**Hand-guided wall board manipulator on a cart**

**Who needs it**
- We hire out site equipment to dry-lining contractors. Two people now carry each board, and backs suffer.
- One worker should pick up a board, guide it by hand as if it weighed nothing, and hold it at the wall while it is fixed.
- Our depots repair with hand tools and catalogue parts. The first machines go out next season.

**What it must do**
- Carry 100 kg.
- Usual board: gypsum, 2,300 x 910 mm, 9.5 to 21 mm thick, up to 33 kg. Heavier panels are dense.
- Hold the board by one face, without marks.
- Take boards lying flat from a 144 mm pallet, down to the last one, and stand them upright, on end or lengthways.
- Square an upright board in its own plane by 2.5 degrees each way.
- Reach 1.75 m from the machine's turning axis to the wall at every height, with 1.2 m of vertical travel.
- Move a floating board with no more than 50 N at the hand.
- Handle 20 boards an hour.

**Safety**
- With 100 kg anywhere in reach, the righting moment is at least 1.25 times the overturning one.
- Loss of any supply must not drop the board, and it can still be set down.

**Site**
- Indoors, dusty, on level floors.
- One person moves it through openings 900 mm wide.
- At most 800 kg, for site hoists.
- Single-phase 230 V, at most 1,300 W. There is no air supply on site.

**Business**
- 20 machines a year.
- Build cost under 25,000 euros each.

---

**Keeping a light cart upright**

The brief sets a long reach against a narrow, light cart, so I start with tipping. A three-wheeled cart stands on any site floor: two fixed 250 mm wheels in front, and one steered 200 mm wheel under the tiller. The line from a front wheel to the rear one passes only 83 mm from the pedestal's axis. Held down by ballast at the pedestal alone, 100 kg at 1.75 m would need 100 x (1,750 - 83) / 83 = 2,000 kg. The limit is 800 kg for the whole machine, so ballast alone loses.

I use two sliding outriggers with feet 880 mm from the middle. Each leg runs almost the full width of the cart, so the two lie side by side, 110 mm apart. They stow inside the bumpers, which are 796 mm apart over their outsides. Some ballast remains: about 77 kg in six plates beside the pedestal and 32 kg under the floor.

With the arm's own weight, the full load at full reach puts about 4 kN m on the pedestal, so a foot may see 5 kN. The leg is a 60 x 60 x 4 tube in S355, standing 555 mm out of its socket. 5,000 N x 555 mm over 14,900 mm3 is 186 MPa, about half of yield. The pedestal pipe, 114.3 x 8, sees 77 MPa at its cable holes.

On its wheels alone the cart can tip as the arm swings. A switch on each leg and one at each foot therefore lie in the stop circuit, and the brakes stay shut until both legs are out and both feet bear.

**A board that floats**

A vertical mast with a sliding carriage is the obvious lift. At 1.75 m the load puts 1.7 kN m on the carriage. Rollers 300 mm apart then carry 11.4 kN between them, and 2 percent of that is 230 N of drag. The hand is allowed 50 N.

I choose a parallelogram: a box beam 900 mm between pivots, with a levelling rod above it that keeps the elbow plumb. Beam and rod turn on fixed pins, in needle bearings. At about 29 kN, plain bushes with a friction of 0.1 would cost 48 N at the tip for each beam pin. Needles cost about 1.5 N.

An air cylinder of 160 mm bore pulls a 160 mm lever in line with the beam. The load's lever and the cylinder's shrink together as the beam leaves the level, so the pressure for a given load stays within 3 percent. A controller corrects the rest from the stroke. At 5.8 bar the rod side gives 0.58 x 18,850 = 10.9 kN, or 1,750 N m, which balances 100 kg and the arm. A regulator at 6.5 bar limits the overload.

The levelling rod works on a lever of only 58 mm at the lowest lift, and I estimate 25 kN in it. A 28 mm bar carries that at 41 MPa. When the arm folds back the rod is pushed, and it would buckle at 77 kN.

Beyond the elbow, a 675 mm arm swings level and carries the wrist on a drop tube. Motors on swivel, swing and wrist would add three drives with their guarding, and the cost aim rules them out: a balanced load moves by hand. Each joint gets a disc and a caliper that springs shut and air opens. At the swivel, 2 x 0.35 x 2.4 kN at 130 mm gives 218 N m, and a floor 5 percent out of level asks about 200: to be tested.

Swivel and swing run on pairs of taper roller bearings. Wrist and steering use the same turned cartridge with two 30207 bearings, so a depot stocks one set. The elbow's bearing housing is turned and screwed into its welded fork, so welding never distorts the bearing seats.

**Gripping and turning**

Clamps need an edge or the back of the board, but the back lies against the wall or the stack, and at the wall the edges butt against the next board. I use four 200 mm suction pads in two circuits, each on a diagonal pair. At -60 kPa, with 188 mm effective and a friction of 0.5, one pair holds 1,670 N upright against 981 N. Site work asks twice the load of each circuit alone, 1,962 N, so the controller lets 100 kg rise only from -72 kPa, where a pair holds 1,670 x 72 / 60 = 2,000 N, and lighter loads in proportion. Lengthways and 95 mm off centre, one pad bears about 590 N, and its 1,000 N isn't twice that: larger pads are needed. Ejector and pump, both bought for -85 kPa, rest at -78 and run again at -74, so the limit stays covered; whether both keep that up has to be tested. An ejector feeds one circuit and a battery-backed pump the other. The sealed frame spine and a tank are their reserves.

Tilting can't be done by hand. The board's middle lies up to 320 mm from the tilt axis, which makes 314 N m, or 1.2 kN at the end of a handle, 263 mm from that axis. A self-locking worm gear motor of 120 N m drives a sector of a 72-tooth gear through an 18-tooth pinion. After losses that is 460 N m against about 350 with the pad frame. At 8 rpm it tilts 12 degrees a second.

The pad frame turns 90 degrees on a crossed roller bearing, but its brake opens only with the board flat, where the weight doesn't turn it. Upright, 100 kg with its centre 95 mm off asks 93 N m of a 170 N m brake. For squaring, an M12 screw shifts the face plate 6.5 mm at a radius of 122 mm: 3 degrees each way, self-locking.

**Making twenty a year**

No piece justifies a mould or die. Frames are sawn tube and laser-cut plate, welded. Fits at the linkage and yoke are bored after welding. Spindles, drum and bearing housings are turned. Pins are 16MnCr5, hardened and ground. The gripper's housing and pad frame are aluminium, because every kilogram there loads the whole arm. Two guards and the button box are printed in ASA. Side covers and deck halves are flat, so one piece serves both sides.

Compressor, receiver, valves, brakes, wheels and gear motor are bought. One 12 mm air hose, the 24 V feed and a signal cable rise through the swivel spindle's 30 mm bore. A 22 mm conduit follows the beam, makes a bow at the elbow for the swing, and runs inside the swing arm to the gripper.

The chassis is welded first, then come running gear, ballast and air supply. Drum, elbow and steering bearings are set on the bench. Turret, beam, elbow, rod and gripper follow, then the remaining covers on M6 screws, and the tiller. Beam, rod and trunnion pins come out after two keeper screws each, and the beam, rod and cylinder-eye bearings have grease nipples.

**Against the brief**

- Payload: the drives carry 100 kg on paper, and the pads do on end from -72 kPa, but lengthways they must be larger; to be proved by a load test. Gypsum leaks: I expect only -31 to -46 kPa on it. At -31 a pair holds 860 N against the 324 N of 33 kg, but under -30 the up button is dead: if tests come that near, stronger sources are needed. The full 100 kg is for dense panels.
- Reach: met, 1,928 mm at the lowest lift and 2,250 with the beam level.
- Travel of 1,200 mm: met, 1,326 mm.
- Last board on the pallet: the pads come down to 152.6 mm, and a 9.5 mm board's top lies at 153.5. The frame's tolerances can eat that 1 mm, so it isn't shown: the drop tube must grow, then be tested on real floors. The pallet must stand beside the cart, with its long side along it: in front, the lowest board would reach under the cart's front shelf.
- Upright, on end or lengthways: met, with 90 degrees of tilt and of turn; the board must be laid flat to change between them.
- One face, no marks: the pads touch one face only; marks are to be tested.
- Squaring by 2.5 degrees: met, 3 degrees.
- Hand force: to be tested. The bearings take a few newtons, but the cylinder's seals are unknown.
- 20 boards an hour: two full lifts use about 60 l of free air, and the compressor gives 270 l in three minutes. The ejector's share on leaky board is to be tested.
- Tipping: I estimate 1.4 against 1.25; the moments about every line between wheels and feet must be worked out from weighed pieces, then tested with weights.
- Loss of mains or air: rod lock, worm and brakes hold, if the lock is ordered for 12.3 kN, the pull at the 6.5 bar limit. The battery, 2.5 Ah at 3.8 A, gives over half an hour. To set the board down, a 2 l air reserve opens lock and brakes; whether it lasts has to be worked out. To be tested.
- Width under 900 mm: met, 796 mm. The pad frame is 926 mm across, so it must be turned edge-on before the legs are stowed. Whether one person can push it is to be tested.
- Mass: I estimate 635 kg, perhaps 700 once every piece is weighed. To be tested.
- Power: the compressor's 750 W and the supply's 480 W / 0.9 make 1,283 W with both at full load. Only 17 W are left, on an assumed efficiency: if more is measured, a relay must rest the compressor during tilts.
- Cost: not costed; parts and hours must be summed before release. Hand-moved joints, the shared cartridge, shared covers and tool-free processes serve it.
- Depot repair: hand tools do for pins and bought units; pressed bearings need a press, so their assemblies must be stocked as ready-fitted spares, and the lift cylinder needs a catalogue source.
- Dust: the arm's roller bearings and the mains units are sealed; the pad frame's crossed roller bearing must be ordered with seals, and the control box's cover still needs a gasket.

Limits stay: a board on end would meet the arm at 120 degrees of wrist, so the controller brakes the wrist at 110. Lengthways it passes under the arm, but can meet the raised lift beam sooner, and could trap a hand there or be knocked off its pads. With the arm folded back a board on end can meet that beam too, so the controller must shut the brakes and the rod lock and stop the tilt short of it either way, and then allow only the way back, with sensors added at swing and turn.

Keeping board and hand clear of the lift beam is so far missed. I still have to work out at which angles of lift, swing, wrist, tilt and turn each board comes near it, how far the board runs on under the brakes, where the two sensors sit, and how brakes that hold both ways can let it go back. The model below doesn't have this guard yet, and that holds up its release, due next season.

design.py (build123d, millimetres) builds the pieces and their assembly, and ends with product, the parts list, where each made piece names the folder of its shop programs. Its other words: bodies: what moves as one, the first standing still; joins: how the copies of a body hold; joints: a tree, each at 0 in the pose drawn; stops: copies that meet at the end of a range; loops: pins that close a linkage; couples: gears, screws, belts and cables; cables: drawn only; order: each copy with the way it comes from, and how far; show: about six seconds of the product at work; along: threaded on before the wire is fixed; carries: the load of its use; yearly: how many are made in a year; spec: the ratings, loads, sizes and flows of such a product; turn: leaves its place by turning; drives: what moves each axis; tools: tool points with their payload; tolerances: datums, sizes and fits that matter, by piece. Part 1 of 8:

FILE: design.py
"""Hand-guided wall board manipulator on a cart: air-balanced lift, 100 kg."""

from functools import cache
from math import acos, asin, atan2, cos, degrees, hypot, pi, radians, sin, tan

from build123d import *


# ---------------------------------------------------------------- axes and pose
SWIVEL_POSE, SWIVEL_RANGE = 10, 90
LIFT_POSE, LIFT_LOW, LIFT_HIGH = 34, -50, 45  # at the lowest the pads reach the last board on a 144 mm pallet
SWING_POSE, SWING_RANGE = -10, 135
WRIST_RANGE, TILT_RANGE, TURN_RANGE = 170, 90, 90
STEER_RANGE, TILLER_RANGE = 80, 70
ROOT_X, ROOT_Z = -365, 1640  # lift pivot on the turret
BEAM_LENGTH, LEVER = 900, 160
ROD_DX, ROD_DZ = 5, 96  # the levelling rod's pivots, from the beam's
TIP_X = 15  # the beam's tip pivot lies behind the swing axis
SWING_LENGTH, TILT_DROP = 675, 503  # wrist axis from the swing axis; tilt axis under the tip pivot
PAD_FACE = 295  # ahead of the tilt axis

# ---------------------------------------------------------------- standard sizes
PITCH = {3: 0.5, 4: 0.7, 5: 0.8, 6: 1, 8: 1.25, 10: 1.5, 12: 1.75, 16: 2, 20: 2.5}
FINE, SWITCH_PITCH = 1.5, 1  # pitch of plungers, ports, glands and panel parts; of proximity switches
CLEAR = {3: 3.4, 4: 4.5, 5: 5.5, 6: 6.6, 8: 9, 10: 11, 12: 13.5, 16: 17.5, 20: 22}  # ISO 273, medium
CAP_HEAD = {3: (5.5, 2.5), 4: (7, 3), 5: (8.5, 4), 6: (10, 5), 8: (13, 6), 10: (16, 8), 12: (18, 10), 16: (24, 14)}  # ISO 4762: head, key
BUTTON_HEAD = {4: (7.6, 2.2, 2.5), 5: (9.5, 2.75, 3), 6: (10.5, 3.3, 4), 8: (14, 4.4, 5)}  # ISO 7380: head, height, key
HEX = {4: (7, 2.8), 8: (13, 5.3), 10: (16, 6.4), 12: (18, 7.5), 16: (24, 10), 20: (30, 12.5)}  # ISO 4017: flats, head height
NYLOC_HEIGHT = {4: 5, 8: 9.2, 12: 14.4, 20: 24}  # lock nuts with a nylon insert
PANEL_HOLE, PANEL_THREAD = 22.3, 22  # IEC 60947-5-1 push buttons
RUN_PLAY, BEARING_FIT, HOUSING_FIT = 0.03, 0.015, 0.03  # off each pin; on each journal, k6; off each bearing's seat, N7
DOWEL_FIT, BUSH_FIT = 0.03, 0.04  # off each dowel's hole; on each wrapped bush, as sold
PILOT_PLAY = 0.2  # off each spindle's pilot, whose hole is bored before its plate is welded
LEAD_IN = 1  # chamfer on shaft ends and bore mouths
DEBURR = 0.3  # the break on cut edges that a hand meets
RELIEF_W, RELIEF_DEPTH, THREAD_SPARE = 3, 1.5, 3  # behind a lock nut's thread; past the nut
VENT = 5  # in closed tubes
# ISO 355 taper roller bearings: bore, outside, width, cone, cup, rollers, cup angle, roller lean, apex
TAPER = {"30207": (35, 72, 18.25, 17, 15, 17, 13.86, 11.93, -117.4),
         "30210": (50, 90, 21.75, 20, 17, 20, 16, 14.12, -128),
         "30216": (80, 140, 28.25, 26, 22, 21, 16, 14.2, -203)}
KM = {35: (52, 8, 1.5), 50: (70, 11, 1.5), 80: (105, 15, 2)}  # DIN 981 lock nuts: outside, height, pitch
MB = {35: (57, 1.25, 6, 2.5), 50: (74, 1.25, 6, 3), 80: (112, 1.75, 10, 4)}  # DIN 5406 tab washers: outside, thickness, inner tab, depth of its keyway
KEYWAY_RUN_OUT, KEYWAY_CORNER = 2.5, 3
SEAL_RING_T = 0.3  # sheet steel rings that keep grease in and dust out
ROLLER = {8: (22, 43), 12: (28, 40), 16: (36, 40)}  # stop rollers by their screw: outside, height
PLUNGER_M, PLUNGER_THREAD, PLUNGER_PIN, PLUNGER_TRAVEL = 16, 26, 8, 8
LEG_LOCK_HOLE = 11
PROXIMITY_M, PROXIMITY_L = 12, 35  # IEC 60947-5-2 inductive switches
RIVET_NUT_D, RIVET_NUT_L, RIVET_NUT_THREAD = 9, 13, 6.5  # M6, in the walls of tubes and of the control box
SEALED_NUT_L, SEALED_NUT_THREAD = 19, 10.5  # closed rivet nuts, in the wall of a vacuum reserve
NEEDLE = {30: (40, 30), 20: (28, 20)}  # needle bearings NK30/30 and NK20/20 by their pin: outside, length

# ---------------------------------------------------------------- chassis
FRAME_FRONT, FRAME_REAR, FRAME_HALF = -1028, 208, 373
FRAME_BOTTOM, FRAME_TOP = 266, 688
FRAME_LENGTH, FRAME_MID = FRAME_REAR - FRAME_FRONT, (FRAME_FRONT + FRAME_REAR) / 2
RAIL_W, RAIL_H, RAIL_WALL = 40, 60, 3
RAIL_Y = FRAME_HALF - RAIL_W / 2
LOW_RAIL_Z, TOP_RAIL_Z = FRAME_BOTTOM + RAIL_H / 2, FRAME_TOP - RAIL_H / 2
FRONT_RAIL_X, REAR_RAIL_X = FRAME_FRONT + RAIL_W / 2, FRAME_REAR - RAIL_W / 2
CROSS_LENGTH, POST_LENGTH = 2 * (FRAME_HALF - RAIL_W), FRAME_TOP - FRAME_BOTTOM - 2 * RAIL_H
SCREW_INSET = 16  # cover screws, from a rail's middle toward the opening
LOW_SCREW_Z, TOP_SCREW_Z = LOW_RAIL_Z + SCREW_INSET, TOP_RAIL_Z - SCREW_INSET
SIDE_SCREW_PITCH = 240
SIDE_SCREWS = [(k - 2.5) * SIDE_SCREW_PITCH for k in range(6)]
DECK_SCREWS, SEAM_SCREW_Y, END_SCREW_Y = (-560, -60, 60, 560), 60, 290
MAIN_W, MAIN_H, MAIN_WALL, MAIN_Y, MAIN_MITRE = 100, 50, 4, 250, 35
MAIN_Z, MAIN_BOTTOM = FRAME_BOTTOM - MAIN_H / 2, FRAME_BOTTOM - MAIN_H
MAIN_SETBACK = 8  # of the mitred front end
MAIN_END_R = 0.25  # the rails' ends stay open, and are brushed round
FLOOR_T, FLOOR_GAP = 8, 2
FLOOR_TOP = FRAME_BOTTOM + FLOOR_T
DRAIN_HOLE, LEG_CABLE_AT = 50, (-215, 170)
PAD_X, PAD_L, PAD_W, PAD_T = -10, 330, 640, 20  # under the pedestal
PAD_TOP = FLOOR_TOP + PAD_T
BALLAST_L, BALLAST_W, BALLAST_T, BALLAST_Y, BALLAST_PITCH, BALLAST_LAYERS = 320, 130, 40, 250, 220, 3
BALLAST_TOP = PAD_TOP + BALLAST_LAYERS * BALLAST_T
FLOOR_BALLAST_X, FLOOR_BALLAST_L, FLOOR_BALLAST_W = -370, 400, 260  # under the floor, between the main rails
AXLE_X, WHEEL_D, WHEEL_W, HUB_LENGTH, AXLE_D = -815, 250, 60, 70, 25
BRACKET_T, BRACKET_L, BRACKET_R = 12, 300, 45
BRACKET_Y = MAIN_Y + MAIN_W / 2
LASHING_EYE, LASHING_HOLE, LASHING_AT = 48, 22, (140, 74)  # from the axle
STUB_SPIGOT, STUB_COLLAR, STUB_COLLAR_L = 30, 40, 4
WHEEL_Y = BRACKET_Y + BRACKET_T + STUB_COLLAR_L + HUB_LENGTH / 2

# ---------------------------------------------------------------- covers
COVER_T, COVER_BOTTOM, DECK_T = 1.5, 298, 2
COVER_HOLE = 7.5  # for M6, with room for the welded frame's scatter
GRILLE_X, GRILLE_Z, GRILLE_HOLE, GRILLE_PITCH, GRILLE_COUNT = -700, 470, 8, 16, (33, 15)
DECK_JOINT, LID_DROP, LID_GAP = FRAME_MID - 11, 35, 2
LID_REAR = DECK_JOINT - 1
LID_RIB_X, LID_RIB_PITCH, LID_RIBS, LID_RIB_W, LID_RIB_L, LID_EDGE_W, LID_STRIP_T = -885, 147, 4, 20, 660, 10, 3
LAMP_X, LAMP_Y = 105, 60
SWITCH_Y, SWITCH_Z, COVER_EARTH_Z = 200, 550, 490
BUMPER_W, BUMPER_H, END_BUMPER_L = 25, 30, 165
BUMPER_Z = FRAME_BOTTOM + BUMPER_H / 2
REST_T, REST_LENGTH, REST_HALF, REST_Z, REST_FLANGE, REST_SCREW_Y = 5, 360, 200, 280, 106, 150
REST_LIP = 35  # keeps a board's foot from sliding off
STAY_T, STAY_RIM, STAY_Y, STAY_Z, STAY_REACH, STAY_TOE, STAY_INSET = 5, 12, 180, 372, 135, 8, 15

# ---------------------------------------------------------------- outriggers
OUTRIGGER_X, OUTRIGGER_SPACING, JACK_Y, OUTRIGGER_STROKE = -50, 110, 880, 520
SOCKET_W, SOCKET_WALL, SOCKET_IN, SOCKET_OUT, LOCK_Y = 70, 4, 145, 325, 270
LEG_W, LEG_WALL, LEG_NOSE, LEG_LENGTH = 60, 4, 30, 785
LEG_Z = MAIN_BOTTOM - SOCKET_W / 2
LOCK_BOSS_D, LOCK_BOSS_L = 30, PLUNGER_THREAD - SOCKET_WALL
JACK_M, JACK_GUIDE_D, JACK_GUIDE_L, JACK_GUIDE_BORE, JACK_BASE, JACK_STUD = 20, 40, 45, 20.25, 70, 125  # stowed, the feet lie inside the bumpers
JACK_LIFT = 25
JACK_WHEEL_Z = LEG_Z - LEG_W / 2 - JACK_GUIDE_L - JACK_LIFT
JACK_NUT_W, JACK_NUT_H, JACK_NUT_L = 50, 45, 40  # it floats in the leg, and rises to the foot switch only when the floor bears the foot
JACK_FLOAT = LEG_W - 2 * LEG_WALL - JACK_NUT_H
FOOT_SWITCH_AT, FOOT_CABLE_AT, FOOT_CABLE_HOLE, FOOT_CABLE_D = (15, 14), (-13, 27), 8, 4  # in the leg's roof, from the jack
LEG_SWITCH_Y, LEG_SWITCH_RISE, LEG_WINDOW = 175, 13, 20  # the switch looks into the leg's window only when that is right out
LEG_STOPS = (JACK_Y - SOCKET_OUT - OUTRIGGER_STROKE - CAP_HEAD[6][0] / 2, JACK_Y - SOCKET_IN + CAP_HEAD[6][0] / 2)

# ---------------------------------------------------------------- bearing cartridge of steering and wrist
CART_OD, CART_FLANGE, CART_FLANGE_T, CART_CIRCLE, CART_UP, CART_DOWN = 86, 125, 10, 105, 20, 25
CART_SHOULDER, CART_SEAT_UP, CART_SEAT_DOWN = 64, 1.5, -6.5
CART_CONE_UP, CART_CONE_DOWN = CART_SEAT_UP + TAPER["30207"][2] + SEAL_RING_T, CART_SEAT_DOWN - TAPER["30207"][2] - SEAL_RING_T
CART_PLAY = 0.5  # in the laser-cut steering shelf

# ---------------------------------------------------------------- steering and tiller
KING_X, REAR_WHEEL_D, REAR_WHEEL_W, REAR_AXLE = 270, 200, 50, 20
SHELF_T, SHELF_FRONT, SHELF_R = 15, 110, 75
SHELF_Z = FRAME_BOTTOM - SHELF_T
CROWN_Z, CROWN_T, CROWN_HALF, CROWN_WING, CROWN_WING_W, STEER_STOP_R = 208, 12, 52, 96, 34, 90
FORK_T, FORK_Y, FORK_HALF, FORK_R = 10, 38, 44, 28
KING_SHOULDER, KING_STUB, KING_STUB_L, KING_THREAD_L = 50, 30, 60, 12.5
KING_STUB_Z = SHELF_Z + CART_CONE_UP - SEAL_RING_T + KING_THREAD_L
COLUMN_D, COLUMN_WALL, COLUMN_FOOT, COLUMN_TOP, COLUMN_BOLT_Z = 40, 5, 286, 660, 318
STEADY_T, STEADY_R, STEADY_HALF, STEADY_EAR, STEADY_SCREW_Y, STEADY_PLAY, STEADY_SLEEVE = 20, 32, 62, 18, 50, 4, 10
COLUMN_CAP_W, COLUMN_CAP_T = 92, 10
TILLER_X, TILLER_Z, TILLER_W, TILLER_WALL, TILLER_TAIL, TILLER_TOP = 407, 692, 60, 3, 32, 854
CLEVIS_T, CLEVIS_H, CLEVIS_R, FRICTION_T, TILLER_PIVOT_D, TILLER_SLEEVE_D, TILLER_STOP_D = 8, 36, 26, 2, 12.2, 20, 10
CLEVIS_Y = TILLER_W / 2 + FRICTION_T
TILLER_STOP = (-(TILLER_W + TILLER_STOP_D) / 2, (TILLER_W + TILLER_STOP_D) / 2 * tan(radians(TILLER_RANGE / 2)))  # one pin ends both ways
HEAD_W, HEAD_WALL, HEAD_H, HEAD_FLOOR_T, HEAD_LID_T, HEAD_LID_L, HEAD_LID_DROP = 100, 3, 145, 6, 2, 116, 28
HEAD_Z = TILLER_TOP + HEAD_FLOOR_T
HEAD_SCREW_Z, TILLER_STOP_BUTTON_X = HEAD_H - 16, -17
BAR_D, BAR_WALL, BAR_LENGTH, BAR_X, BAR_Z, GRIP_L = 25, 2, 400, 15, 98, 110

# ---------------------------------------------------------------- supply
COMPRESSOR_X, COMPRESSOR_FEET, MOUNT_D, MOUNT_H, MOUNT_THREAD = -872, (140, 300), 30, 20, 9
RECEIVER_X, RECEIVER_D, RECEIVER_L, RECEIVER_RISE, RECEIVER_FEET, RECEIVER_PORT_Y, RECEIVER_INLET_Y = -605, 270, 600, 150, (296, 340), 120, 20
PANEL_X, PANEL_Y, PANEL_L, PANEL_W, PANEL_TOP_W, PANEL_H, PANEL_T, PANEL_FEET = -285, -90, 420, 204, 140, 30, 2, (182, 180)
SUPPLY_Y, SUPPLY_HOLES, BREAKER_Y, EARTH_Y = -72, (50, 150), 110, 180
UNIT_EARS = 90  # screw pitch of the breaker and of the units in the control box
GLAND_X, GLAND_Y, GLAND_M = -285, 170, 20
FUSE_BOX_AT, FUSE_BOX_W, FUSE_BOX_H = (-300, 260), 100, 70

# ---------------------------------------------------------------- pedestal and swivel
PIPE_D, PIPE_WALL, PIPE_TOP, PIPE_HOLE_Z = 114.3, 8, 855, (540, 590, 640)
RIB_T, RIB_W, RIB_H, RIB_NOSE = 10, 90, 200, 15
PIPE_HEAD_D, PIPE_HEAD_T, PIPE_HEAD_BEVEL, PIPE_HEAD_BORE, PIPE_HEAD_SPIGOT, DRUM_CIRCLE = 230, 20, 13, 70, 4, 176
DRUM_D, DRUM_H, DRUM_WAIST, DRUM_SEAT_LOW, DRUM_SEAT_HIGH = 240, 180, 126, 55, 137
DRUM_Z = PIPE_TOP + PIPE_HEAD_T
DRUM_TOP = DRUM_Z + DRUM_H
DISC_T, SWIVEL_DISC_D, SWIVEL_DISC_CIRCLE, SWIVEL_STOP_R = 8, 276, 196, 95
NECK_D, NECK_SEAL_T, NECK_PILOT, NECK_PILOT_L, NECK_CIRCLE, NECK_BORE = 110, 12, 50, 10, 84, 30
NECK_Z, SWIVEL_NUT_Z = DRUM_Z + DRUM_SEAT_HIGH + TAPER["30216"][2], DRUM_Z + DRUM_SEAT_LOW - TAPER["30216"][2]
CALIPER_RISE, CALIPER_W, CALIPER_JAW, CALIPER_BACK, CALIPER_SCREWS = 66, 52, 16, 32, (10, 15)
PLATE_W, PLATE_Z, PLATE_H = 66, 905, 54  # blank rating plate

# ---------------------------------------------------------------- turret
BASE_Z, BASE_T, BASE_HALF, BASE_REAR, BASE_EAR = DRUM_TOP + DISC_T // 2 + CALIPER_RISE, 20, 95, 85, (70, 172)
BASE_TOP = BASE_Z + BASE_T
FORK_IN, CHEEK_T = 52, 12  # half the room between the cheeks, and between the elbow's ears
FORK_OUT = FORK_IN + CHEEK_T
CHEEK_FRONT, CHEEK_REAR, CHEEK_TOP, CHEEK_NOSE_R, CHEEK_CROWN_R, PIN_ACCESS = -335, -150, 1735, 42, 32, 40
WEB_T, FRONT_WEB_HALF, FRONT_WEB_TOP, SLOT_W, SLOT_L, SLOT_Z = 8, 85, 1555, 50, 175, 1322
SIDE_T, SIDE_TOP, SIDE_LOW, SIDE_STEP = 15, 1255, 1213, (-205, -175)
HOSE_HOLE, HOSE_BUSH_BORE, HOSE_BUSH_L, SIDE_HOSE, REAR_HOSE_Z = 24, 19, 15, (-100, 1180), 1220
CHEEK_RIB_X, CHEEK_RIB_W, CHEEK_RIB_T = -267, 36, 10
CYLINDER_X, TRUNNION_Z = ROOT_X + 118, 1175  # here a load's balance pressure changes least over the lift, by 3 percent each way
LEVER_PIN_X, LEVER_PIN_Z = ROOT_X + LEVER * cos(radians(LIFT_POSE)), ROOT_Z - LEVER * sin(radians(LIFT_POSE))
CYL_REACH, CYL_SHORTEST, CYL_LONGEST = [hypot(ROOT_X + LEVER * cos(radians(lift)) - CYLINDER_X, ROOT_Z - LEVER * sin(radians(lift)) - TRUNNION_Z) for lift in (LIFT_POSE, LIFT_HIGH, LIFT_LOW)]
CYL_LEAN = degrees(atan2(LEVER_PIN_X - CYLINDER_X, LEVER_PIN_Z - TRUNNION_Z))
CYL_BORE, CYL_BARREL, CYL_ROD, CYL_CAP, CYL_CAP_T, CYL_TIES, CYL_LENGTH = 160, 168, 40, 176, 42, 140, 292
CYL_NOSE, CYL_NOSE_DOWN, CYL_NOSE_UP, TRUNNION_DEPTH = (110, 100), 64, 125, 26
CYL_STROKE, CYL_EYE_D, CYL_EYE_W = 250, 70, 40
BUFFER_D, BUFFER_BORE, BUFFER_T = 100, 60, 12  # in both caps; they end the lift while the linkage is still free
BUFFER_PROUD = (CYL_STROKE - CYL_LONGEST + CYL_SHORTEST) / 2
CYL_RETRACT = BUFFER_PROUD + CYL_REACH - CYL_SHORTEST
PRESSURE_SWITCH_X, PRESSURE_SWITCH_M, PRESSURE_SWITCH_L = -38, 12, 60  # on the cylinder's nose
PIN_D, ROD_PIN_D, KEEPER_T, KEEPER_L, KEEPER_W, KEEPER_PITCH, KEEPER_BITE = 30, 20, 5, 60, 20, 40, 4
PIN_END, KEEPER_PLAY, FLAT_W, FLAT_DEPTH = 12, 0.5, 9, 1.5
BOSS_D, BOSS_L = 40, 24
BOX_FRONT, BOX_REAR, BOX_TOP, BOX_HALF, BOX_T, BOX_LIPS, BOX_SCREWS_X = -136, 85, 1640, 188, 3, (92, 34), (-30, 50)
FLOOR_HOLE, FLOOR_HOLE_X = 104, -26
BOX_GAP, BOX_LATCH, BOX_BRACKET, BOX_COVER_SCREW_Y, BOX_COVER_SCREW_IN = 1.5, (-111, 1450), 38, 150, 22
DUMP_VALVE_AT, CONDUIT_D, CONDUIT_AT, CONDUIT_HOLE, SENSOR_AT, SENSOR_HOLE = (-110, 1315), 22, (-60, -118), 30, (-140, 1315), 20
REGULATORS, REGULATOR_PITCH, ISLAND_AT, ISLAND_PITCH = ((-102, -160), (-102, -35)), 30, (28, -110), 100
BOARD_L, BOARD_W, BOARD_T, BOARD_Z, BOARD_HOLES, STANDOFF_H = 160, 100, 1.6, 1540, (150, 90), 10
DRIVE_AT, SAFETY_AT, CONTACTOR_AT, LIFT_VALVE_AT = (-70, 1400), (10, 1400), (66, 1400), (122, 1400)
CONTROLLER_AT, BATTERY_AT = (-135, BOARD_Z), (135, BOARD_Z)
STRIP_AT, STRIP_EARS, STRIP_W, STRIP_DEEP, TERMINAL_PITCH, TERMINAL_COUNT = (-15, 1300), 196, 44, 48, 6, 30  # on a 35 mm rail
RESERVE_AT, RESERVE_D, RESERVE_L, RESERVE_FEET, RESERVE_FOOT_T, RESERVE_PORT = (140, 1446), 100, 300, 338, 10, -134  # beyond the far cheek

# ---------------------------------------------------------------- lift beam and levelling rod
BEAM_W, BEAM_H, BEAM_WALL, EYE_CORNER = 100, 60, 5, 3
(NEEDLE_OD, NEEDLE_L), NEEDLE_SEAL_T, THRUST_OD, THRUST_ID, THRUST_T = NEEDLE[PIN_D], 4, 54, 30.2, 1.5
NEEDLE_Y = BEAM_W / 2 - NEEDLE_SEAL_T - NEEDLE_L
SPACER_D, SPACER_WALL, SPACER_PLAY, GREASE_HOLE, NIPPLE_M = 38, 2, 0.5, 5, 6
LEVER_T, LEVER_Y = 15, 21
LEVER_PIN_HALF = LEVER_Y + LEVER_T + 2
LEVER_FLATS = [LEVER_PIN_HALF + k * (LEVER_Y + LEVER_T / 2) - FLAT_W / 2 for k in (-1, 1)]
ROD_D, ROD_EYE, ROD_EYE_W, ROD_THRUST_OD, ROD_THRUST_ID = 28, 40, 52, 36, 20.2
ROD_NEEDLE_OD, ROD_NEEDLE_L = NEEDLE[ROD_PIN_D]
ROD_NEEDLE_Y = ROD_EYE_W / 2 - NEEDLE_SEAL_T - ROD_NEEDLE_L
CLIP_AT, CLIP_RISE, CLIP_W = (170, 420, 660), 24, 15

# ---------------------------------------------------------------- elbow and swing arm (heights from the tip pivot)
EAR_R, EAR_REAR, SHIELD_Z, SHIELD_T = 38, 62, 44, 5
SHIELD_RIB_R, SHIELD_RIB_T, SHIELD_RIBS = 69, 5, (SHIELD_Z, 129)
ELBOW_Z, ELBOW_TOP, ELBOW_COLLAR, ELBOW_FLANGE, ELBOW_FLANGE_Z, ELBOW_FLANGE_T = 162, 279, 116, 168, 217, 10  # the flange lets the bearing housing stay unwelded
ELBOW_BODY, ELBOW_CIRCLE, ELBOW_WAIST, ELBOW_SEAT_LOW, ELBOW_SEAT_HIGH, ELBOW_CROWN_T = 100, 148, 80, 182, 245, 14
ELBOW_CROWN_Z = ELBOW_FLANGE_Z - ELBOW_CROWN_T
SWING_NECK, SWING_SEAL_T, SWING_FLANGE, SWING_FLANGE_T, SWING_CIRCLE, SWING_PILOT = 65, 10, 120, 12, 92, 40
SWING_NECK_Z, SWING_NUT_Z = ELBOW_SEAT_HIGH + TAPER["30210"][2], ELBOW_SEAT_LOW - TAPER["30210"][2] - SEAL_RING_T
LEDGE_Z, LEDGE_T, LEDGE_SHOULDER = ELBOW_FLANGE_Z + ELBOW_FLANGE_T, 15, (92, 104)
LEDGE_ANGLE = 30  # brake and stops stand aside, clear of the levelling rod at the lowest lift
SWING_DISC_D, SWING_STOP_R = 200, 85
SWING_DISC_Z = LEDGE_Z + LEDGE_T + CALIPER_RISE - DISC_T // 2
HUB_D, HUB_T, HUB_NOSE, HUB_NOSE_W = 124, 15, 105, 44
ARM_W, ARM_WALL, ARM_TAIL, DROP_W, DROP_WALL = 60, 5, 90, 50, 4
ARM_Z = SWING_DISC_Z + DISC_T + HUB_T
HUB_SIDE_L, HUB_SIDE_T, HUB_CAP_L, HUB_CAP_W, HUB_CAP_T = 172, 6, 158, 84, 12
GUSSET_L, GUSSET_H, GUSSET_T, GUSSET_TOE, HEAD_PAD = 170, 76, 5, 4, (90, 60, 18)

# ---------------------------------------------------------------- wrist and tilt (heights from the tilt axis)
COLLAR_D, COLLAR_Z, COLLAR_TOP, WRIST_NECK = 85, 334, 364, 50
WRIST_STOP_R, WRIST_POST_D, WRIST_POST_H = 75, 24, 40
LUG_Z, LUG_T, LUG_ROOT, LUG_TIP, LUG_KNEE, LUG_R = 305, 12, 30, 10, 64, 80  # the wrist's stop
CASE_FRONT, CASE_REAR, CASE_TOP, CASE_IN, CASE_T, CASE_TOP_T, CASE_BEVEL = -91, 116, 263, 70, 10, 20, 40
CASE_SEAT, CASE_OUT = CASE_TOP - CASE_TOP_T, CASE_IN + CASE_T
CASE_SCREWS_X, FRONT_SCREWS_Z, REAR_SCREWS_Z, FRONT_COVER_Z = (-66, 12, 90), (95, 220), (-15, 220), 78
WRIST_DISC_D, WRIST_DISC_Z = 120, 280
WRIST_BRAKE_X, WRIST_BRAKE_W, WRIST_BRAKE_H, WRIST_BRAKE_SCREWS, WRIST_CHAMBER = (47, 100), 68, 34, (88, 24), (32, 35)
ENCODER_D, ENCODER_H, ENCODER_GAP, ENCODER_RISE, ENCODER_SCREWS = 64, 6, 1, 2, (-62, 28)
CASE_DOWELS_X, CASE_DOWEL_D, CASE_DOWEL_L = (-45, 69), 8, 24
MODULE, PINION_TEETH, SECTOR_TEETH, BACKLASH = 3, 18, 72, 0.15
MOTOR_Z = MODULE * (PINION_TEETH + SECTOR_TEETH) / 2
MOTOR_CIRCLE, MOTOR_PILOT, MOTOR_BOX, MOTOR_DEPTH, WORM_DROP, MOTOR_D, MOTOR_END = 100, 60, 120, 78, 30, 76, 215
MOTOR_Y = MOTOR_DEPTH / 2 - CASE_IN
SHAFT_D, KEY_W, KEY_H, KEY_L, KEY_SINK, KEYWAY_TOP = 25, 8, 7, 32, 4, 15.8  # DIN 6885
PINION_Y, PINION_HUB_D, PINION_HUB_L, PINION_W = 10, 44, 16, 24
GUARD_D, GUARD_WALL, GUARD_FLOOR, GUARD_GAP, GUARD_SCREW_X = 74, 3, 4, 2.5, 20
YOKE_T, YOKE_Y, YOKE_R, YOKE_HALF, YOKE_FLARE, YOKE_ACCESS = 19, 48.5, 35, 58, 30, 18
BUSH_OD, BUSH_L, BUSH_FLANGE, BUSH_FLANGE_T = 34, 26, 42, 2  # ISO 3547
SECTOR_T, SECTOR_FROM, SECTOR_TO, SECTOR_SCREWS, SECTOR_DOWEL, SECTOR_DOWEL_D = 20, -15, 105, ((-45, 0), (-75, 22), (-75, -22)), (-75, 0), 10
TILT_STOP_AT, TILT_STOP_D, TILT_STOP_L, TILT_SWITCH_AT = (-72, 66), 25, 20, (-50, 43)  # the far arm meets a stop 2 degrees past each switch
HOOD_R, HOOD_T, HOOD_HALF, HOOD_Z, HOOD_SCREW_Y = 115, 4, 46, (-40, 108), 25
TILT_CAP_D, TILT_CAP_T, TILT_CAP_CIRCLE = 104, 4, 84
JUNCTION_Z, JUNCTION_SIZE, JUNCTION_PITCH = 195, (70, 120, 84), 80

# ---------------------------------------------------------------- turntable and pad frame (x to the near side, y up, z to the board)
FACE_Z, FACE_T, FACE_L, FACE_W, FACE_CORNER, FACE_BORE = 140, 10, 226, 136, 40, 90
RING_ID, RING_OD, RING_H, RING_PITCH, RING_IN_CIRCLE, RING_OUT_CIRCLE, RING_SINK = 55, 120, 15, 85, 65, 105, 5.4  # RU85
RING_Z = FACE_Z + FACE_T
# the trim: a screw turns the face plate 3 degrees each way on the yoke's plate, to square an upright board
TRIM_X, TRIM_Z, TRIM_M, TRIM_TRAVEL, TRIM_TAIL, TRIM_FORK_W, TRIM_SLOT_PLAY, TRIM_END_PLAY = -122, 118, 12, 6.5, 138, 40, 0.3, 0.1
TRIM_RANGE = degrees(atan2(TRIM_TRAVEL, -TRIM_X))
TRIM_NUT_D, TRIM_PEG_D, TRIM_LUG_W, TRIM_LUG_T, TRIM_LUG_HOLE, TRIM_KNOB_D, TRIM_NECK_L, TRIM_STUD_L = 36, 16, 28, 10, 12.1, 50, 40, 90
TRIM_LUG_Y = TRIM_NUT_D / 2 + TRIM_TRAVEL
TRIM_BUSH_BORE, TRIM_BUSH_L, TRIM_BUSH_PLAY = 80, 19, 0.05
SHOULDER_D, SHOULDER_L, SHOULDER_M, SHOULDER_THREAD, SHOULDER_PITCH = 10, 12, 8, 13, (176, 84)  # ISO 7379
SLIDE_BORE, SLIDE_OD, SLIDE_T, SLIDE_PLAY = 10.2, 20, 1.5, 0.3
YOKE_PLATE_T = SHOULDER_L - 2 * SLIDE_T - SLIDE_PLAY
YOKE_PLATE_Z = FACE_Z - SLIDE_T - YOKE_PLATE_T
INDEX_D, INDEX_LAND, INDEX_LAND_T, INDEX_PILOT_L, INDEX_BORE, TURN_STOP_R, DOWEL_D, TURN_BUFFER_D = 216, 78, 2, 5, 40, 94, 12, 20
TURN_BRAKE_X, TURN_BRAKE_W, TURN_BRAKE_H, TURN_BRAKE_SCREWS, TURN_CHAMBER = (95, 140), 74, 34, (126, 28), (110, 36, 30)
INDEX_Z = RING_Z + RING_H + INDEX_LAND_T
CARRIER_T, CARRIER_SIZE, CARRIER_BORE, CARRIER_SCREWS = 12, (130, 150), 80, (100, 110)
CARRIER_Z = INDEX_Z + DISC_T
SPINE_W, SPINE_WALL, SPINE_BOTTOM, SPINE_TOP = 50, 4, -430, 320
SPINE_BACK = CARRIER_Z + CARRIER_T
SPINE_Z = SPINE_BACK + SPINE_W / 2
TANK_W, TANK_WALL, TANK_L, TANK_CAP_T, TANK_PORT_Y, TANK_PORT_M, TANK_BOSS_D, TANK_BOSS_L = 60, 4, 235, 5, 540, 12, 20, 14
SPINE_PORT_Y, FITTING_L = 55, 18  # the sealed spine is the second vacuum reserve
PAD_D, PAD_PITCH, PAD_ARM_W, PAD_ARM_WALL, PAD_ARM_END, PAD_STEM_M = 200, (500, 450), 40, 3, 30, 16
STEM_SLEEVE_D, STEM_SLEEVE_WALL = 22, 2.5
FILTER_X, FILTER_Y, FILTER_D, FILTER_FRONT, FILTER_BACK, FILTER_PITCH, EJECTOR_D, EJECTOR_END = 150, -140, 82, 250, 115, 40, 68, -30
PUMP_L, PUMP_D, PUMP_HEAD_L, PUMP_H = 130, 63, 55, 80  # opposite the filter
HANDLE_X, HANDLE_Y, HANDLE_BAR, HANDLE_WALL = 430, 15, (-155, 85), 4
MANIFOLD_Y, MANIFOLD_SIZE, MANIFOLD_PITCH, VACUUM_PIPE_D, VACUUM_PIPE_WALL, VACUUM_PIPE_OFF = 150, (70, 60, 32), 24, 18, 1.5, 19
CONSOLE_Y, CONSOLE_L, CONSOLE_W, CONSOLE_DEEP, CONSOLE_SLOPE, CONSOLE_WALL, CONSOLE_PITCH = -340, 170, 150, 75, 17, 4, 110
CONSOLE_PLATE_T, CONSOLE_SCREWS, BUTTON_PITCH, STOP_BUTTON_Y, SHROUD_D, GAUGE_D = 2, (132, 150), (44, 36), 56, 36, 40
GRIP_AT, GRIP_BRACKET_Y, GRIP_BRACKET_T, DEAD_MAN_L = (-130, 70), -235, 15, 170
WALL_BOARD, WALL_BOARD_Y = (910, 2300, 21), 95

# ---------------------------------------------------------------- bought units
RIM_SHARE, WHEEL_SLEEVE, BRAKE_ARM, LEVER_DROP, BRAKE_LEVER_Y, BRAKE_PULL, CLAMP_EAR = 0.52, 36, 62, 40, -76, 12, (8, 19)
COMPRESSOR_H, UNIT_FOOT_T, UNIT_EAR_T, PORT_M, SUPPLY_SIZE, TAG_T = 230, 4, 3, 20, (125, 262, 44), 1
CYL_FOOT = -CYL_NOSE_DOWN - 2 * CYL_CAP_T - CYL_LENGTH
CYL_HEAD = -CYL_NOSE_DOWN - CYL_CAP_T
CYL_PORT_Z, CALIPER_PORT, ISLAND_L, PLATE_ANGLE = CYL_FOOT + CYL_CAP_T / 2, -45, 96, -115
PAD_H, PAD_STUD_L, PAD_STEM_L, SWITCH_L, PIPE_GRIP, PIPE_SOCKET, ELBOW_LEG, ELBOW_STUD = 20, 12, 54, 45, 10, VACUUM_PIPE_D + 0.2, 22, 10
PANEL_DEPTH, PANEL_STEM, PANEL_TRAVEL, BEZEL_H = 45, 12, 5, 11
DRAIN_BOSS_L, DRAIN_L, CHECK_VALVE_H, CHECK_PORT_Z, VACUUM_SWITCH_AT = 8, 85, 50, 35, (22, 16)
CORD_D, PLUG_D, PLUG_L, PLUG_AT, CLIP_T, WASHER_T = 10, 50, 130, (-1260, 830), 2, {4: 0.8, 6: 1.6, 10: 2.5, 12: 2.5, 16: 3}

# ---------------------------------------------------------------- places
UP, DOWN, FRONT, BACK, NEAR, FAR = (0, 0, 1), (0, 0, -1), (-1, 0, 0), (1, 0, 0), (0, -1, 0), (0, 1, 0)
SIDES = (-1, 1)  # near, far
CART = Location()
TURRET = Rot(0, 0, SWIVEL_POSE)
TRUNNIONS = TURRET * Pos(CYLINDER_X, 0, TRUNNION_Z)
CYLINDER = TRUNNIONS * Rot(0, CYL_LEAN, 0)
BEAM = TURRET * Pos(ROOT_X, 0, ROOT_Z) * Rot(0, LIFT_POSE, 0)
ROD = TURRET * Pos(ROOT_X + ROD_DX, 0, ROOT_Z + ROD_DZ) * Rot(0, LIFT_POSE, 0)
ELBOW = BEAM * Pos(-BEAM_LENGTH, 0, 0) * Rot(0, -LIFT_POSE, 0) * Pos(-TIP_X, 0, 0)
SWING = ELBOW * Rot(0, 0, SWING_POSE)
LEDGE, SWING_HUB = ELBOW * Rot(0, 0, LEDGE_ANGLE), SWING * Rot(0, 0, LEDGE_ANGLE)
WRIST = SWING * Pos(-SWING_LENGTH, 0, -TILT_DROP)
GRIPPER = WRIST * Location(Plane((0, 0, 0), x_dir=NEAR, z_dir=FRONT))
CONSOLE = GRIPPER * Pos(0, CONSOLE_Y, SPINE_BACK) * Rot(0, 180, 0)
CONSOLE_TOP = Pos(0, 0, CONSOLE_DEEP) * Rot(-CONSOLE_SLOPE, 0, 0)
STEERING = Pos(KING_X, 0, 0)
TILLER_HEAD = Pos(TILLER_X, 0, HEAD_Z)
OUTRIGGERS = [Pos(OUTRIGGER_X, 0, 0), Pos(OUTRIGGER_X + OUTRIGGER_SPACING, 0, 0) * Rot(0, 0, 180)]  # each reaches out to its -y
MAINS_PANEL = Pos(PANEL_X, PANEL_Y, FLOOR_TOP)
BOX_WALL = TURRET * Location(Plane((BOX_FRONT + BOX_T, 0, 0), x_dir=FAR, z_dir=BACK))
SWIVEL_CALIPER = Rot(0, 0, 90) * Pos(SWIVEL_DISC_D / 2, 0, DRUM_TOP + DISC_T / 2) * Rot(180, 0, 0)
SWING_CALIPER = Pos(SWING_DISC_D / 2, 0, SWING_DISC_Z + DISC_T / 2)
GEAR_MOTOR = WRIST * Pos(0, -CASE_IN, MOTOR_Z) * Rot(-90, 0, 0)
KEY_SEAT = Pos(SHAFT_D / 2 - KEY_SINK, 0, CASE_IN + PINION_Y + (PINION_HUB_L + PINION_W) / 2) * Rot(0, 90, 0)


def aim(x, y, z, way=UP):
    """The place of a hole's mouth or a screw's head, looking that way."""
    return Location(Plane((x, y, z), z_dir=way))


def polar(r, angle):
    return r * cos(radians(angle)), r * sin(radians(angle))


def ring(count, circle, z=0, start=0, way=UP):
    return [aim(*polar(circle / 2, start + 360 * k / count), z, way) for k in range(count)]


def corners(pitch, x=0, y=0):
    return [(x + i * pitch[0] / 2, y + j * pitch[1] / 2) for i in SIDES for j in SIDES]


def upright(y, x=0, z=0):
    """A plate stood on edge along x; its thickness runs from y toward the near side."""
    return Pos(x, y, z) * Rot(90, 0, 0)


def pair(y, thickness, x=0, z=0):
    """Two like plates on edge, with their inner faces at -y and +y."""
    return [upright(-y, x, z), upright(y + thickness, x, z)]


def across(x, y=0, z=0):
    """A plate stood on edge across the machine; its thickness runs from x to the rear."""
    return Pos(x, y, z) * Location(Plane.YZ)


def lying(x, y, z, heading=0):
    """A tube laid level, along x at heading 0."""
    return Pos(x, y, z) * Rot(0, 0, heading) * Location(Plane.YZ)


def apart(d, r):
    """The angle between two touching pegs of diameter d on a circle of radius r."""
    return 2 * degrees(asin(d / 2 / r))


def keeper_rise(pin):
    return pin / 2 - KEEPER_BITE + KEEPER_W / 2


def keeper_holes(x, z, pin, angle=90):
    """The screws of a keeper that lies that way from its pin."""
    (out_x, out_z), (along_x, along_z) = polar(keeper_rise(pin), angle), polar(KEEPER_PITCH / 2, angle + 90)
    return [(x + out_x + k * along_x, z + out_z + k * along_z) for k in SIDES]


SWIVEL_STOPS = [polar(SWIVEL_STOP_R, 180 + k * (SWIVEL_RANGE + apart(ROLLER[16][0], SWIVEL_STOP_R))) for k in SIDES]
SWING_STOPS = [polar(SWING_STOP_R, 180 + k * (SWING_RANGE + apart(ROLLER[12][0], SWING_STOP_R))) for k in SIDES]
TURN_STOP_ANGLE = apart((DOWEL_D + TURN_BUFFER_D) / 2, TURN_STOP_R)
TURN_STOPS = [polar(TURN_STOP_R, a) for a in (180 + TURN_STOP_ANGLE, 180 - TURN_RANGE - TURN_STOP_ANGLE)]
TURN_BRAKE_HOLES = [(TURN_BRAKE_SCREWS[0], k * TURN_BRAKE_SCREWS[1]) for k in SIDES]
WRIST_BRAKE_HOLES, ENCODER_HOLES = [[(x, k * y) for k in SIDES] for x, y in (WRIST_BRAKE_SCREWS, ENCODER_SCREWS)]
TILT_STOPS, TILT_SWITCHES = [TILT_STOP_AT, TILT_STOP_AT[::-1]], [TILT_SWITCH_AT, TILT_SWITCH_AT[::-1]]
CASE_DOWELS = [(x, CASE_TOP - CASE_TOP_T / 2) for x in CASE_DOWELS_X]
HOOD_SCREWS = [(k * HOOD_SCREW_Y, FRONT_SCREWS_Z[0]) for k in SIDES]
LEDGE_SCREWS = [polar(ELBOW_CIRCLE / 2, 60 * k) for k in range(6)]
SWIVEL_CALIPER_SCREWS = [(k * CALIPER_SCREWS[1], SWIVEL_DISC_D / 2 + CALIPER_SCREWS[0]) for k in SIDES]
SWING_CALIPER_SCREWS = [(SWING_DISC_D / 2 + CALIPER_SCREWS[0], k * CALIPER_SCREWS[1]) for k in SIDES]
BALLAST_BOLTS = corners((BALLAST_PITCH, 2 * BALLAST_Y), PAD_X)
FLOOR_BALLAST_BOLTS = [(FLOOR_BALLAST_X + k * BALLAST_PITCH / 2, 0) for k in SIDES]
SIDE_COVER_SCREWS = [(FRAME_MID + x, z) for z in (LOW_SCREW_Z, TOP_SCREW_Z) for x in SIDE_SCREWS]
GRILLE_HOLES = [(GRILLE_X + (i - (GRILLE_COUNT[0] - 1) / 2) * GRILLE_PITCH, GRILLE_Z + (j - (GRILLE_COUNT[1] - 1) / 2) * GRILLE_PITCH) for j in range(GRILLE_COUNT[1]) for i in range(GRILLE_COUNT[0])]
END_COVER_SCREWS = [(k * END_SCREW_Y, z) for z in (LOW_SCREW_Z, TOP_SCREW_Z) for k in SIDES]
REST_SCREWS, STEADY_SCREWS = [(k * REST_SCREW_Y, LOW_SCREW_Z) for k in SIDES], [(k * STEADY_SCREW_Y, TOP_SCREW_Z) for k in SIDES]
STAY_SCREWS = [(k * STAY_Y, STAY_Z) for k in SIDES]
FRAME_POSTS = [(FRONT_RAIL_X, RAIL_Y), (FRAME_MID, RAIL_Y), (REAR_RAIL_X, RAIL_Y), (FRONT_RAIL_X, STAY_Y)]
LID_SCREWS = [(FRAME_MID + x, k * RAIL_Y) for x in DECK_SCREWS[:2] for k in SIDES]
DECK_HALF_SCREWS = [(FRAME_MID + x, RAIL_Y) for x in DECK_SCREWS[2:]] + [(x, SEAM_SCREW_Y) for x in (FRAME_MID, REAR_RAIL_X)]
BOX_SCREWS = [(x, k * (FORK_OUT + SIDE_T / 2)) for x in BOX_SCREWS_X for k in SIDES]
BOX_COVER_SCREWS = [(k * BOX_COVER_SCREW_Y, z) for z in (SIDE_TOP + BOX_COVER_SCREW_IN, BOX_TOP - BOX_COVER_SCREW_IN) for k in SIDES]
ROOF_SCREWS = [(x, y + k * REGULATOR_PITCH / 2) for x, y in REGULATORS for k in SIDES] + [(ISLAND_AT[0], ISLAND_AT[1] + k * ISLAND_PITCH / 2) for k in SIDES]
WALL_UNIT_SCREWS = [(y, z + k * UNIT_EARS / 2) for y, z in (DRIVE_AT, SAFETY_AT, CONTACTOR_AT, LIFT_VALVE_AT, CONTROLLER_AT, BATTERY_AT) for k in SIDES]
WALL_UNIT_SCREWS += [(STRIP_AT[0] + k * STRIP_EARS / 2, STRIP_AT[1]) for k in SIDES]
RESERVE_SCREWS = [(RESERVE_AT[0], RESERVE_AT[1] + k * RESERVE_FEET / 2) for k in SIDES]
FUSE_BOX_SCREWS = [(FUSE_BOX_AT[0] + k * UNIT_EARS / 2, FUSE_BOX_AT[1]) for k in SIDES]
BOARD_POSTS = [(i * BOARD_HOLES[0] / 2, j * BOARD_HOLES[1] / 2) for i in (-1, 0, 1) for j in SIDES]
BUTTON_ROWS = [(0.5 - j) * BUTTON_PITCH[1] for j in range(3)]
PUSH_BUTTONS = [(i * BUTTON_PITCH[0], y) for y in BUTTON_ROWS[:2] for i in (-1, 0, 1)] + [(0, BUTTON_ROWS[2])]  # lift up, tilt up, grip; lift down, tilt down, turn; reset
RELEASE_BUTTONS = [(k * BUTTON_PITCH[0], BUTTON_ROWS[2]) for k in SIDES]
SOUNDER_AT, GAUGE_AT = [(k * BUTTON_PITCH[0], STOP_BUTTON_Y) for k in SIDES]

# ---------------------------------------------------------------- features
FOOT, HANG = (Align.CENTER, Align.CENTER, Align.MIN), (Align.CENTER, Align.CENTER, Align.MAX)


def box_section(w, h, wall):
    """Hollow section with corners of 1.5 walls."""
    with BuildSketch() as section:
        RectangleRounded(w, h, 1.5 * wall)
        RectangleRounded(w - 2 * wall, h - 2 * wall, 0.5 * wall, mode=Mode.SUBTRACT)
    return section.sketch


def round_section(d, bore):
    with BuildSketch() as section:
        Circle(d / 2)
        Circle(bore / 2, mode=Mode.SUBTRACT)
    return section.sketch


def half_section(*points):
    """Half of a turned piece, from (diameter, z) corners."""
    with BuildSketch(Plane.XZ) as section:
        Polygon(*[(d / 2, z) for d, z in points], align=None)
    return section.sketch


def folded(points, thickness, radius):
    """Section of bent sheet about its middle line, with that inside radius."""
    with BuildSketch() as section:
        with BuildLine():
            FilletPolyline(*points, radius=radius + thickness / 2)
        trace(line_width=thickness)
    return section.sketch


def nut_end(d, end, length):
    """Corners of a lock nut's thread and relief, from a shaft's end along a signed length; the relief lies inside the bearing."""
    way, root = (1 if length > 0 else -1), d - 2 * RELIEF_DEPTH
    return [(root, end), (d, end + way * RELIEF_DEPTH), (d, end + length), (root, end + length),
            (root, end + length + way * RELIEF_W), (d + BEARING_FIT, end + length + way * RELIEF_W)]


def nut_room(m, seal_ring=0):
    """The thread's length for seal ring, tab washer and lock nut."""
    return seal_ring + MB[m][1] + KM[m][1] + THREAD_SPARE


def tab_keyway(m, end, length):
    """For the washer's inner tab, on the shaft's +y: from its end along the thread, and out into the relief."""
    width, way = MB[m][2] + 1, 1 if length > 0 else -1
    with BuildSketch(Plane.XZ.offset(MB[m][3] - m / 2)) as slot:
        with Locations((0, end + (length + way * (KEYWAY_RUN_OUT - width)) / 2)):
            RectangleRounded(width, abs(length) + KEYWAY_RUN_OUT + width, KEYWAY_CORNER)
    extrude(slot.sketch, amount=MB[m][3] + 1, dir=FAR, mode=Mode.SUBTRACT)

def gear(teeth):
    """Involute spur gear, 20 degrees, with a tooth on +x."""
    pitch, pressure = MODULE * teeth / 2, radians(20)
    base, tip, root = pitch * cos(pressure), pitch + MODULE, pitch - 1.25 * MODULE
    start = max(base, root)

    def half(r):
        roll = acos(min(base / r, 1))
        return degrees((pi * MODULE / 2 - BACKLASH) / (2 * pitch) + tan(pressure) - pressure - tan(roll) + roll)

    radii = [start + (tip - start) * k / 5 for k in range(6)]
    edges = []
    for middle in (360 * k / teeth for k in range(teeth)):
        for side in SIDES:
            edges.append(Edge.make_spline([Vector(polar(r, middle + side * half(r))) for r in radii]))
            if root < start:
                edges.append(Edge.make_line(polar(root, middle + side * half(start)), polar(start, middle + side * half(start))))
        edges.append(Edge.make_circle(tip, start_angle=middle - half(tip), end_angle=middle + half(tip)))
        edges.append(Edge.make_circle(root, start_angle=middle + half(start), end_angle=middle + 360 / teeth - half(start)))
    return Face(Wire(edges))


def cut_outs(d, points):
    """Round holes in the sketch at hand."""
    with Locations(*points):
        Circle(d / 2, mode=Mode.SUBTRACT)


def break_edges(piece, thickness, holes=()):
    """Both rims of the outline, the windows and these round holes, on the flat or folded sheet at hand."""
    across_sheet = lambda edge: edge.geom_type == GeomType.LINE and abs(edge.length - thickness) < 0.01
    cut_faces = piece.faces().filter_by(lambda face: any(across_sheet(edge) for edge in face.edges()))
    chamfer([edge for edge in cut_faces.edges() if not across_sheet(edge) and (not edge.is_closed or round(2 * edge.radius, 2) in holes)], DEBURR)


def drilled(d, depth, places):
    """Holes through a wall of that depth."""
    with Locations(*places):
        Cylinder(d / 2, depth, align=HANG, mode=Mode.SUBTRACT)


def tapped(m, depth, places, pitch=None):
    """Blind threads, with the tap drill's hole three pitches deeper."""
    pitch = pitch or PITCH[m]
    blind(m, depth, round(m - pitch, 1), depth + 3 * pitch, places)


def blind(d, depth, core, bottom, places):
    """Tapped or reamed holes over a deeper drilled one, with its point."""
    drilled(d, depth, places)
    drilled(core, bottom, places)
    with Locations(*places), Locations((0, 0, -bottom)):
        Cone(0, core / 2, core / 2 * tan(radians(31)), align=HANG, mode=Mode.SUBTRACT)


def hexagon(flats, z, height, mode=Mode.ADD):
    with BuildSketch(Plane.XY.offset(z)) as section:
        RegularPolygon(flats / 2, 6, major_radius=False)
    extrude(section.sketch, amount=height, mode=mode)


def block(x, y, z, mode=Mode.ADD):
    """A box between pairs of limits."""
    with Locations((sum(x) / 2, sum(y) / 2, sum(z) / 2)):
        Box(abs(x[1] - x[0]), abs(y[1] - y[0]), abs(z[1] - z[0]), mode=mode)


def peg(d, length, *places):
    with Locations(*places):
        Cylinder(d / 2, length, align=FOOT)


# ================================================================ chassis
@cache
def make_bottom_rail():
    with BuildPart() as rail:
        extrude(box_section(RAIL_W, RAIL_H, RAIL_WALL), amount=FRAME_LENGTH / 2, both=True)
        drilled(RIVET_NUT_D, RAIL_WALL, [aim(RAIL_W / 2, SCREW_INSET, s, BACK) for s in SIDE_SCREWS])
    return rail.part


@cache
def make_top_rail():
    with BuildPart() as rail:
        extrude(box_section(RAIL_W, RAIL_H, RAIL_WALL), amount=FRAME_LENGTH / 2, both=True)
        drilled(RIVET_NUT_D, RAIL_WALL, [aim(RAIL_W / 2, -SCREW_INSET, s, BACK) for s in SIDE_SCREWS])
        drilled(RIVET_NUT_D, RAIL_WALL, [aim(0, RAIL_H / 2, s, FAR) for s in DECK_SCREWS])
    return rail.part


@cache
def make_bottom_cross_rail():
    with BuildPart() as rail:
        extrude(box_section(RAIL_W, RAIL_H, RAIL_WALL), amount=CROSS_LENGTH / 2, both=True)
        drilled(RIVET_NUT_D, RAIL_WALL, [aim(RAIL_W / 2, SCREW_INSET, k * s, BACK) for s in (END_SCREW_Y, REST_SCREW_Y) for k in SIDES])
    return rail.part


@cache
def make_top_cross_rail():
    with BuildPart() as rail:
        extrude(box_section(RAIL_W, RAIL_H, RAIL_WALL), amount=CROSS_LENGTH / 2, both=True)
        drilled(RIVET_NUT_D, RAIL_WALL, [aim(RAIL_W / 2, -SCREW_INSET, k * s, BACK) for s in (END_SCREW_Y, STEADY_SCREW_Y) for k in SIDES])
        drilled(RIVET_NUT_D, RAIL_WALL, [aim(0, RAIL_H / 2, k * SEAM_SCREW_Y, FAR) for k in SIDES])
    return rail.part


@cache
def make_frame_post():
    with BuildPart() as post:
        extrude(box_section(RAIL_W, RAIL_W, RAIL_WALL), amount=POST_LENGTH)
        drilled(RIVET_NUT_D, RAIL_WALL, [aim(-RAIL_W / 2, 0, STAY_Z - FRAME_BOTTOM - RAIL_H, FRONT)])  # takes a stay, or vents the post
    return post.part


@cache
def make_main_rail():
    with BuildPart() as rail:
        extrude(box_section(MAIN_W, MAIN_H, MAIN_WALL), amount=FRAME_LENGTH + MAIN_H)
        split(bisect_by=Plane((0, 0, FRAME_LENGTH - MAIN_SETBACK), z_dir=(0, *polar(1, 90 + MAIN_MITRE))), keep=Keep.BOTTOM)
        fillet(rail.faces().filter_by(lambda face: face.inner_wires()).edges(), MAIN_END_R)
    return rail.part


@cache
def make_cross_beam():
    with BuildPart() as beam:
        extrude(box_section(MAIN_W, MAIN_H, MAIN_WALL), amount=MAIN_Y - MAIN_W / 2, both=True)
        drilled(VENT, MAIN_WALL, [aim(0, -MAIN_H / 2, 0, NEAR)])
    return beam.part


@cache
def make_floor_plate():
    with BuildPart() as plate:
        with BuildSketch():
            with Locations((FRAME_MID, 0)):
                RectangleRounded(FRAME_LENGTH - 2 * (RAIL_W + FLOOR_GAP), CROSS_LENGTH - 2 * FLOOR_GAP, 12)
            cut_outs(8, corners(COMPRESSOR_FEET, COMPRESSOR_X) + corners(RECEIVER_FEET, RECEIVER_X))
            cut_outs(6, corners(PANEL_FEET, PANEL_X, PANEL_Y))
            cut_outs(4, FUSE_BOX_SCREWS)
            cut_outs(CLEAR[16], FLOOR_BALLAST_BOLTS)
            cut_outs(GLAND_M, [(GLAND_X, GLAND_Y)])
            cut_outs(HOSE_HOLE, [LEG_CABLE_AT])
            cut_outs(DRAIN_HOLE, [(RECEIVER_X, 0)])  # the receiver drains to the floor
        extrude(amount=FLOOR_T)
        break_edges(plate, FLOOR_T, holes=[4, 6, 8, CLEAR[16], GLAND_M, HOSE_HOLE, DRAIN_HOLE])
    return plate.part


@cache
def make_pedestal_pad():
    with BuildPart() as pad:
        with BuildSketch():
            with Locations((PAD_X, 0)):
                RectangleRounded(PAD_L, PAD_W, 15)
            cut_outs(16, BALLAST_BOLTS)
        extrude(amount=PAD_T)
    return pad.part
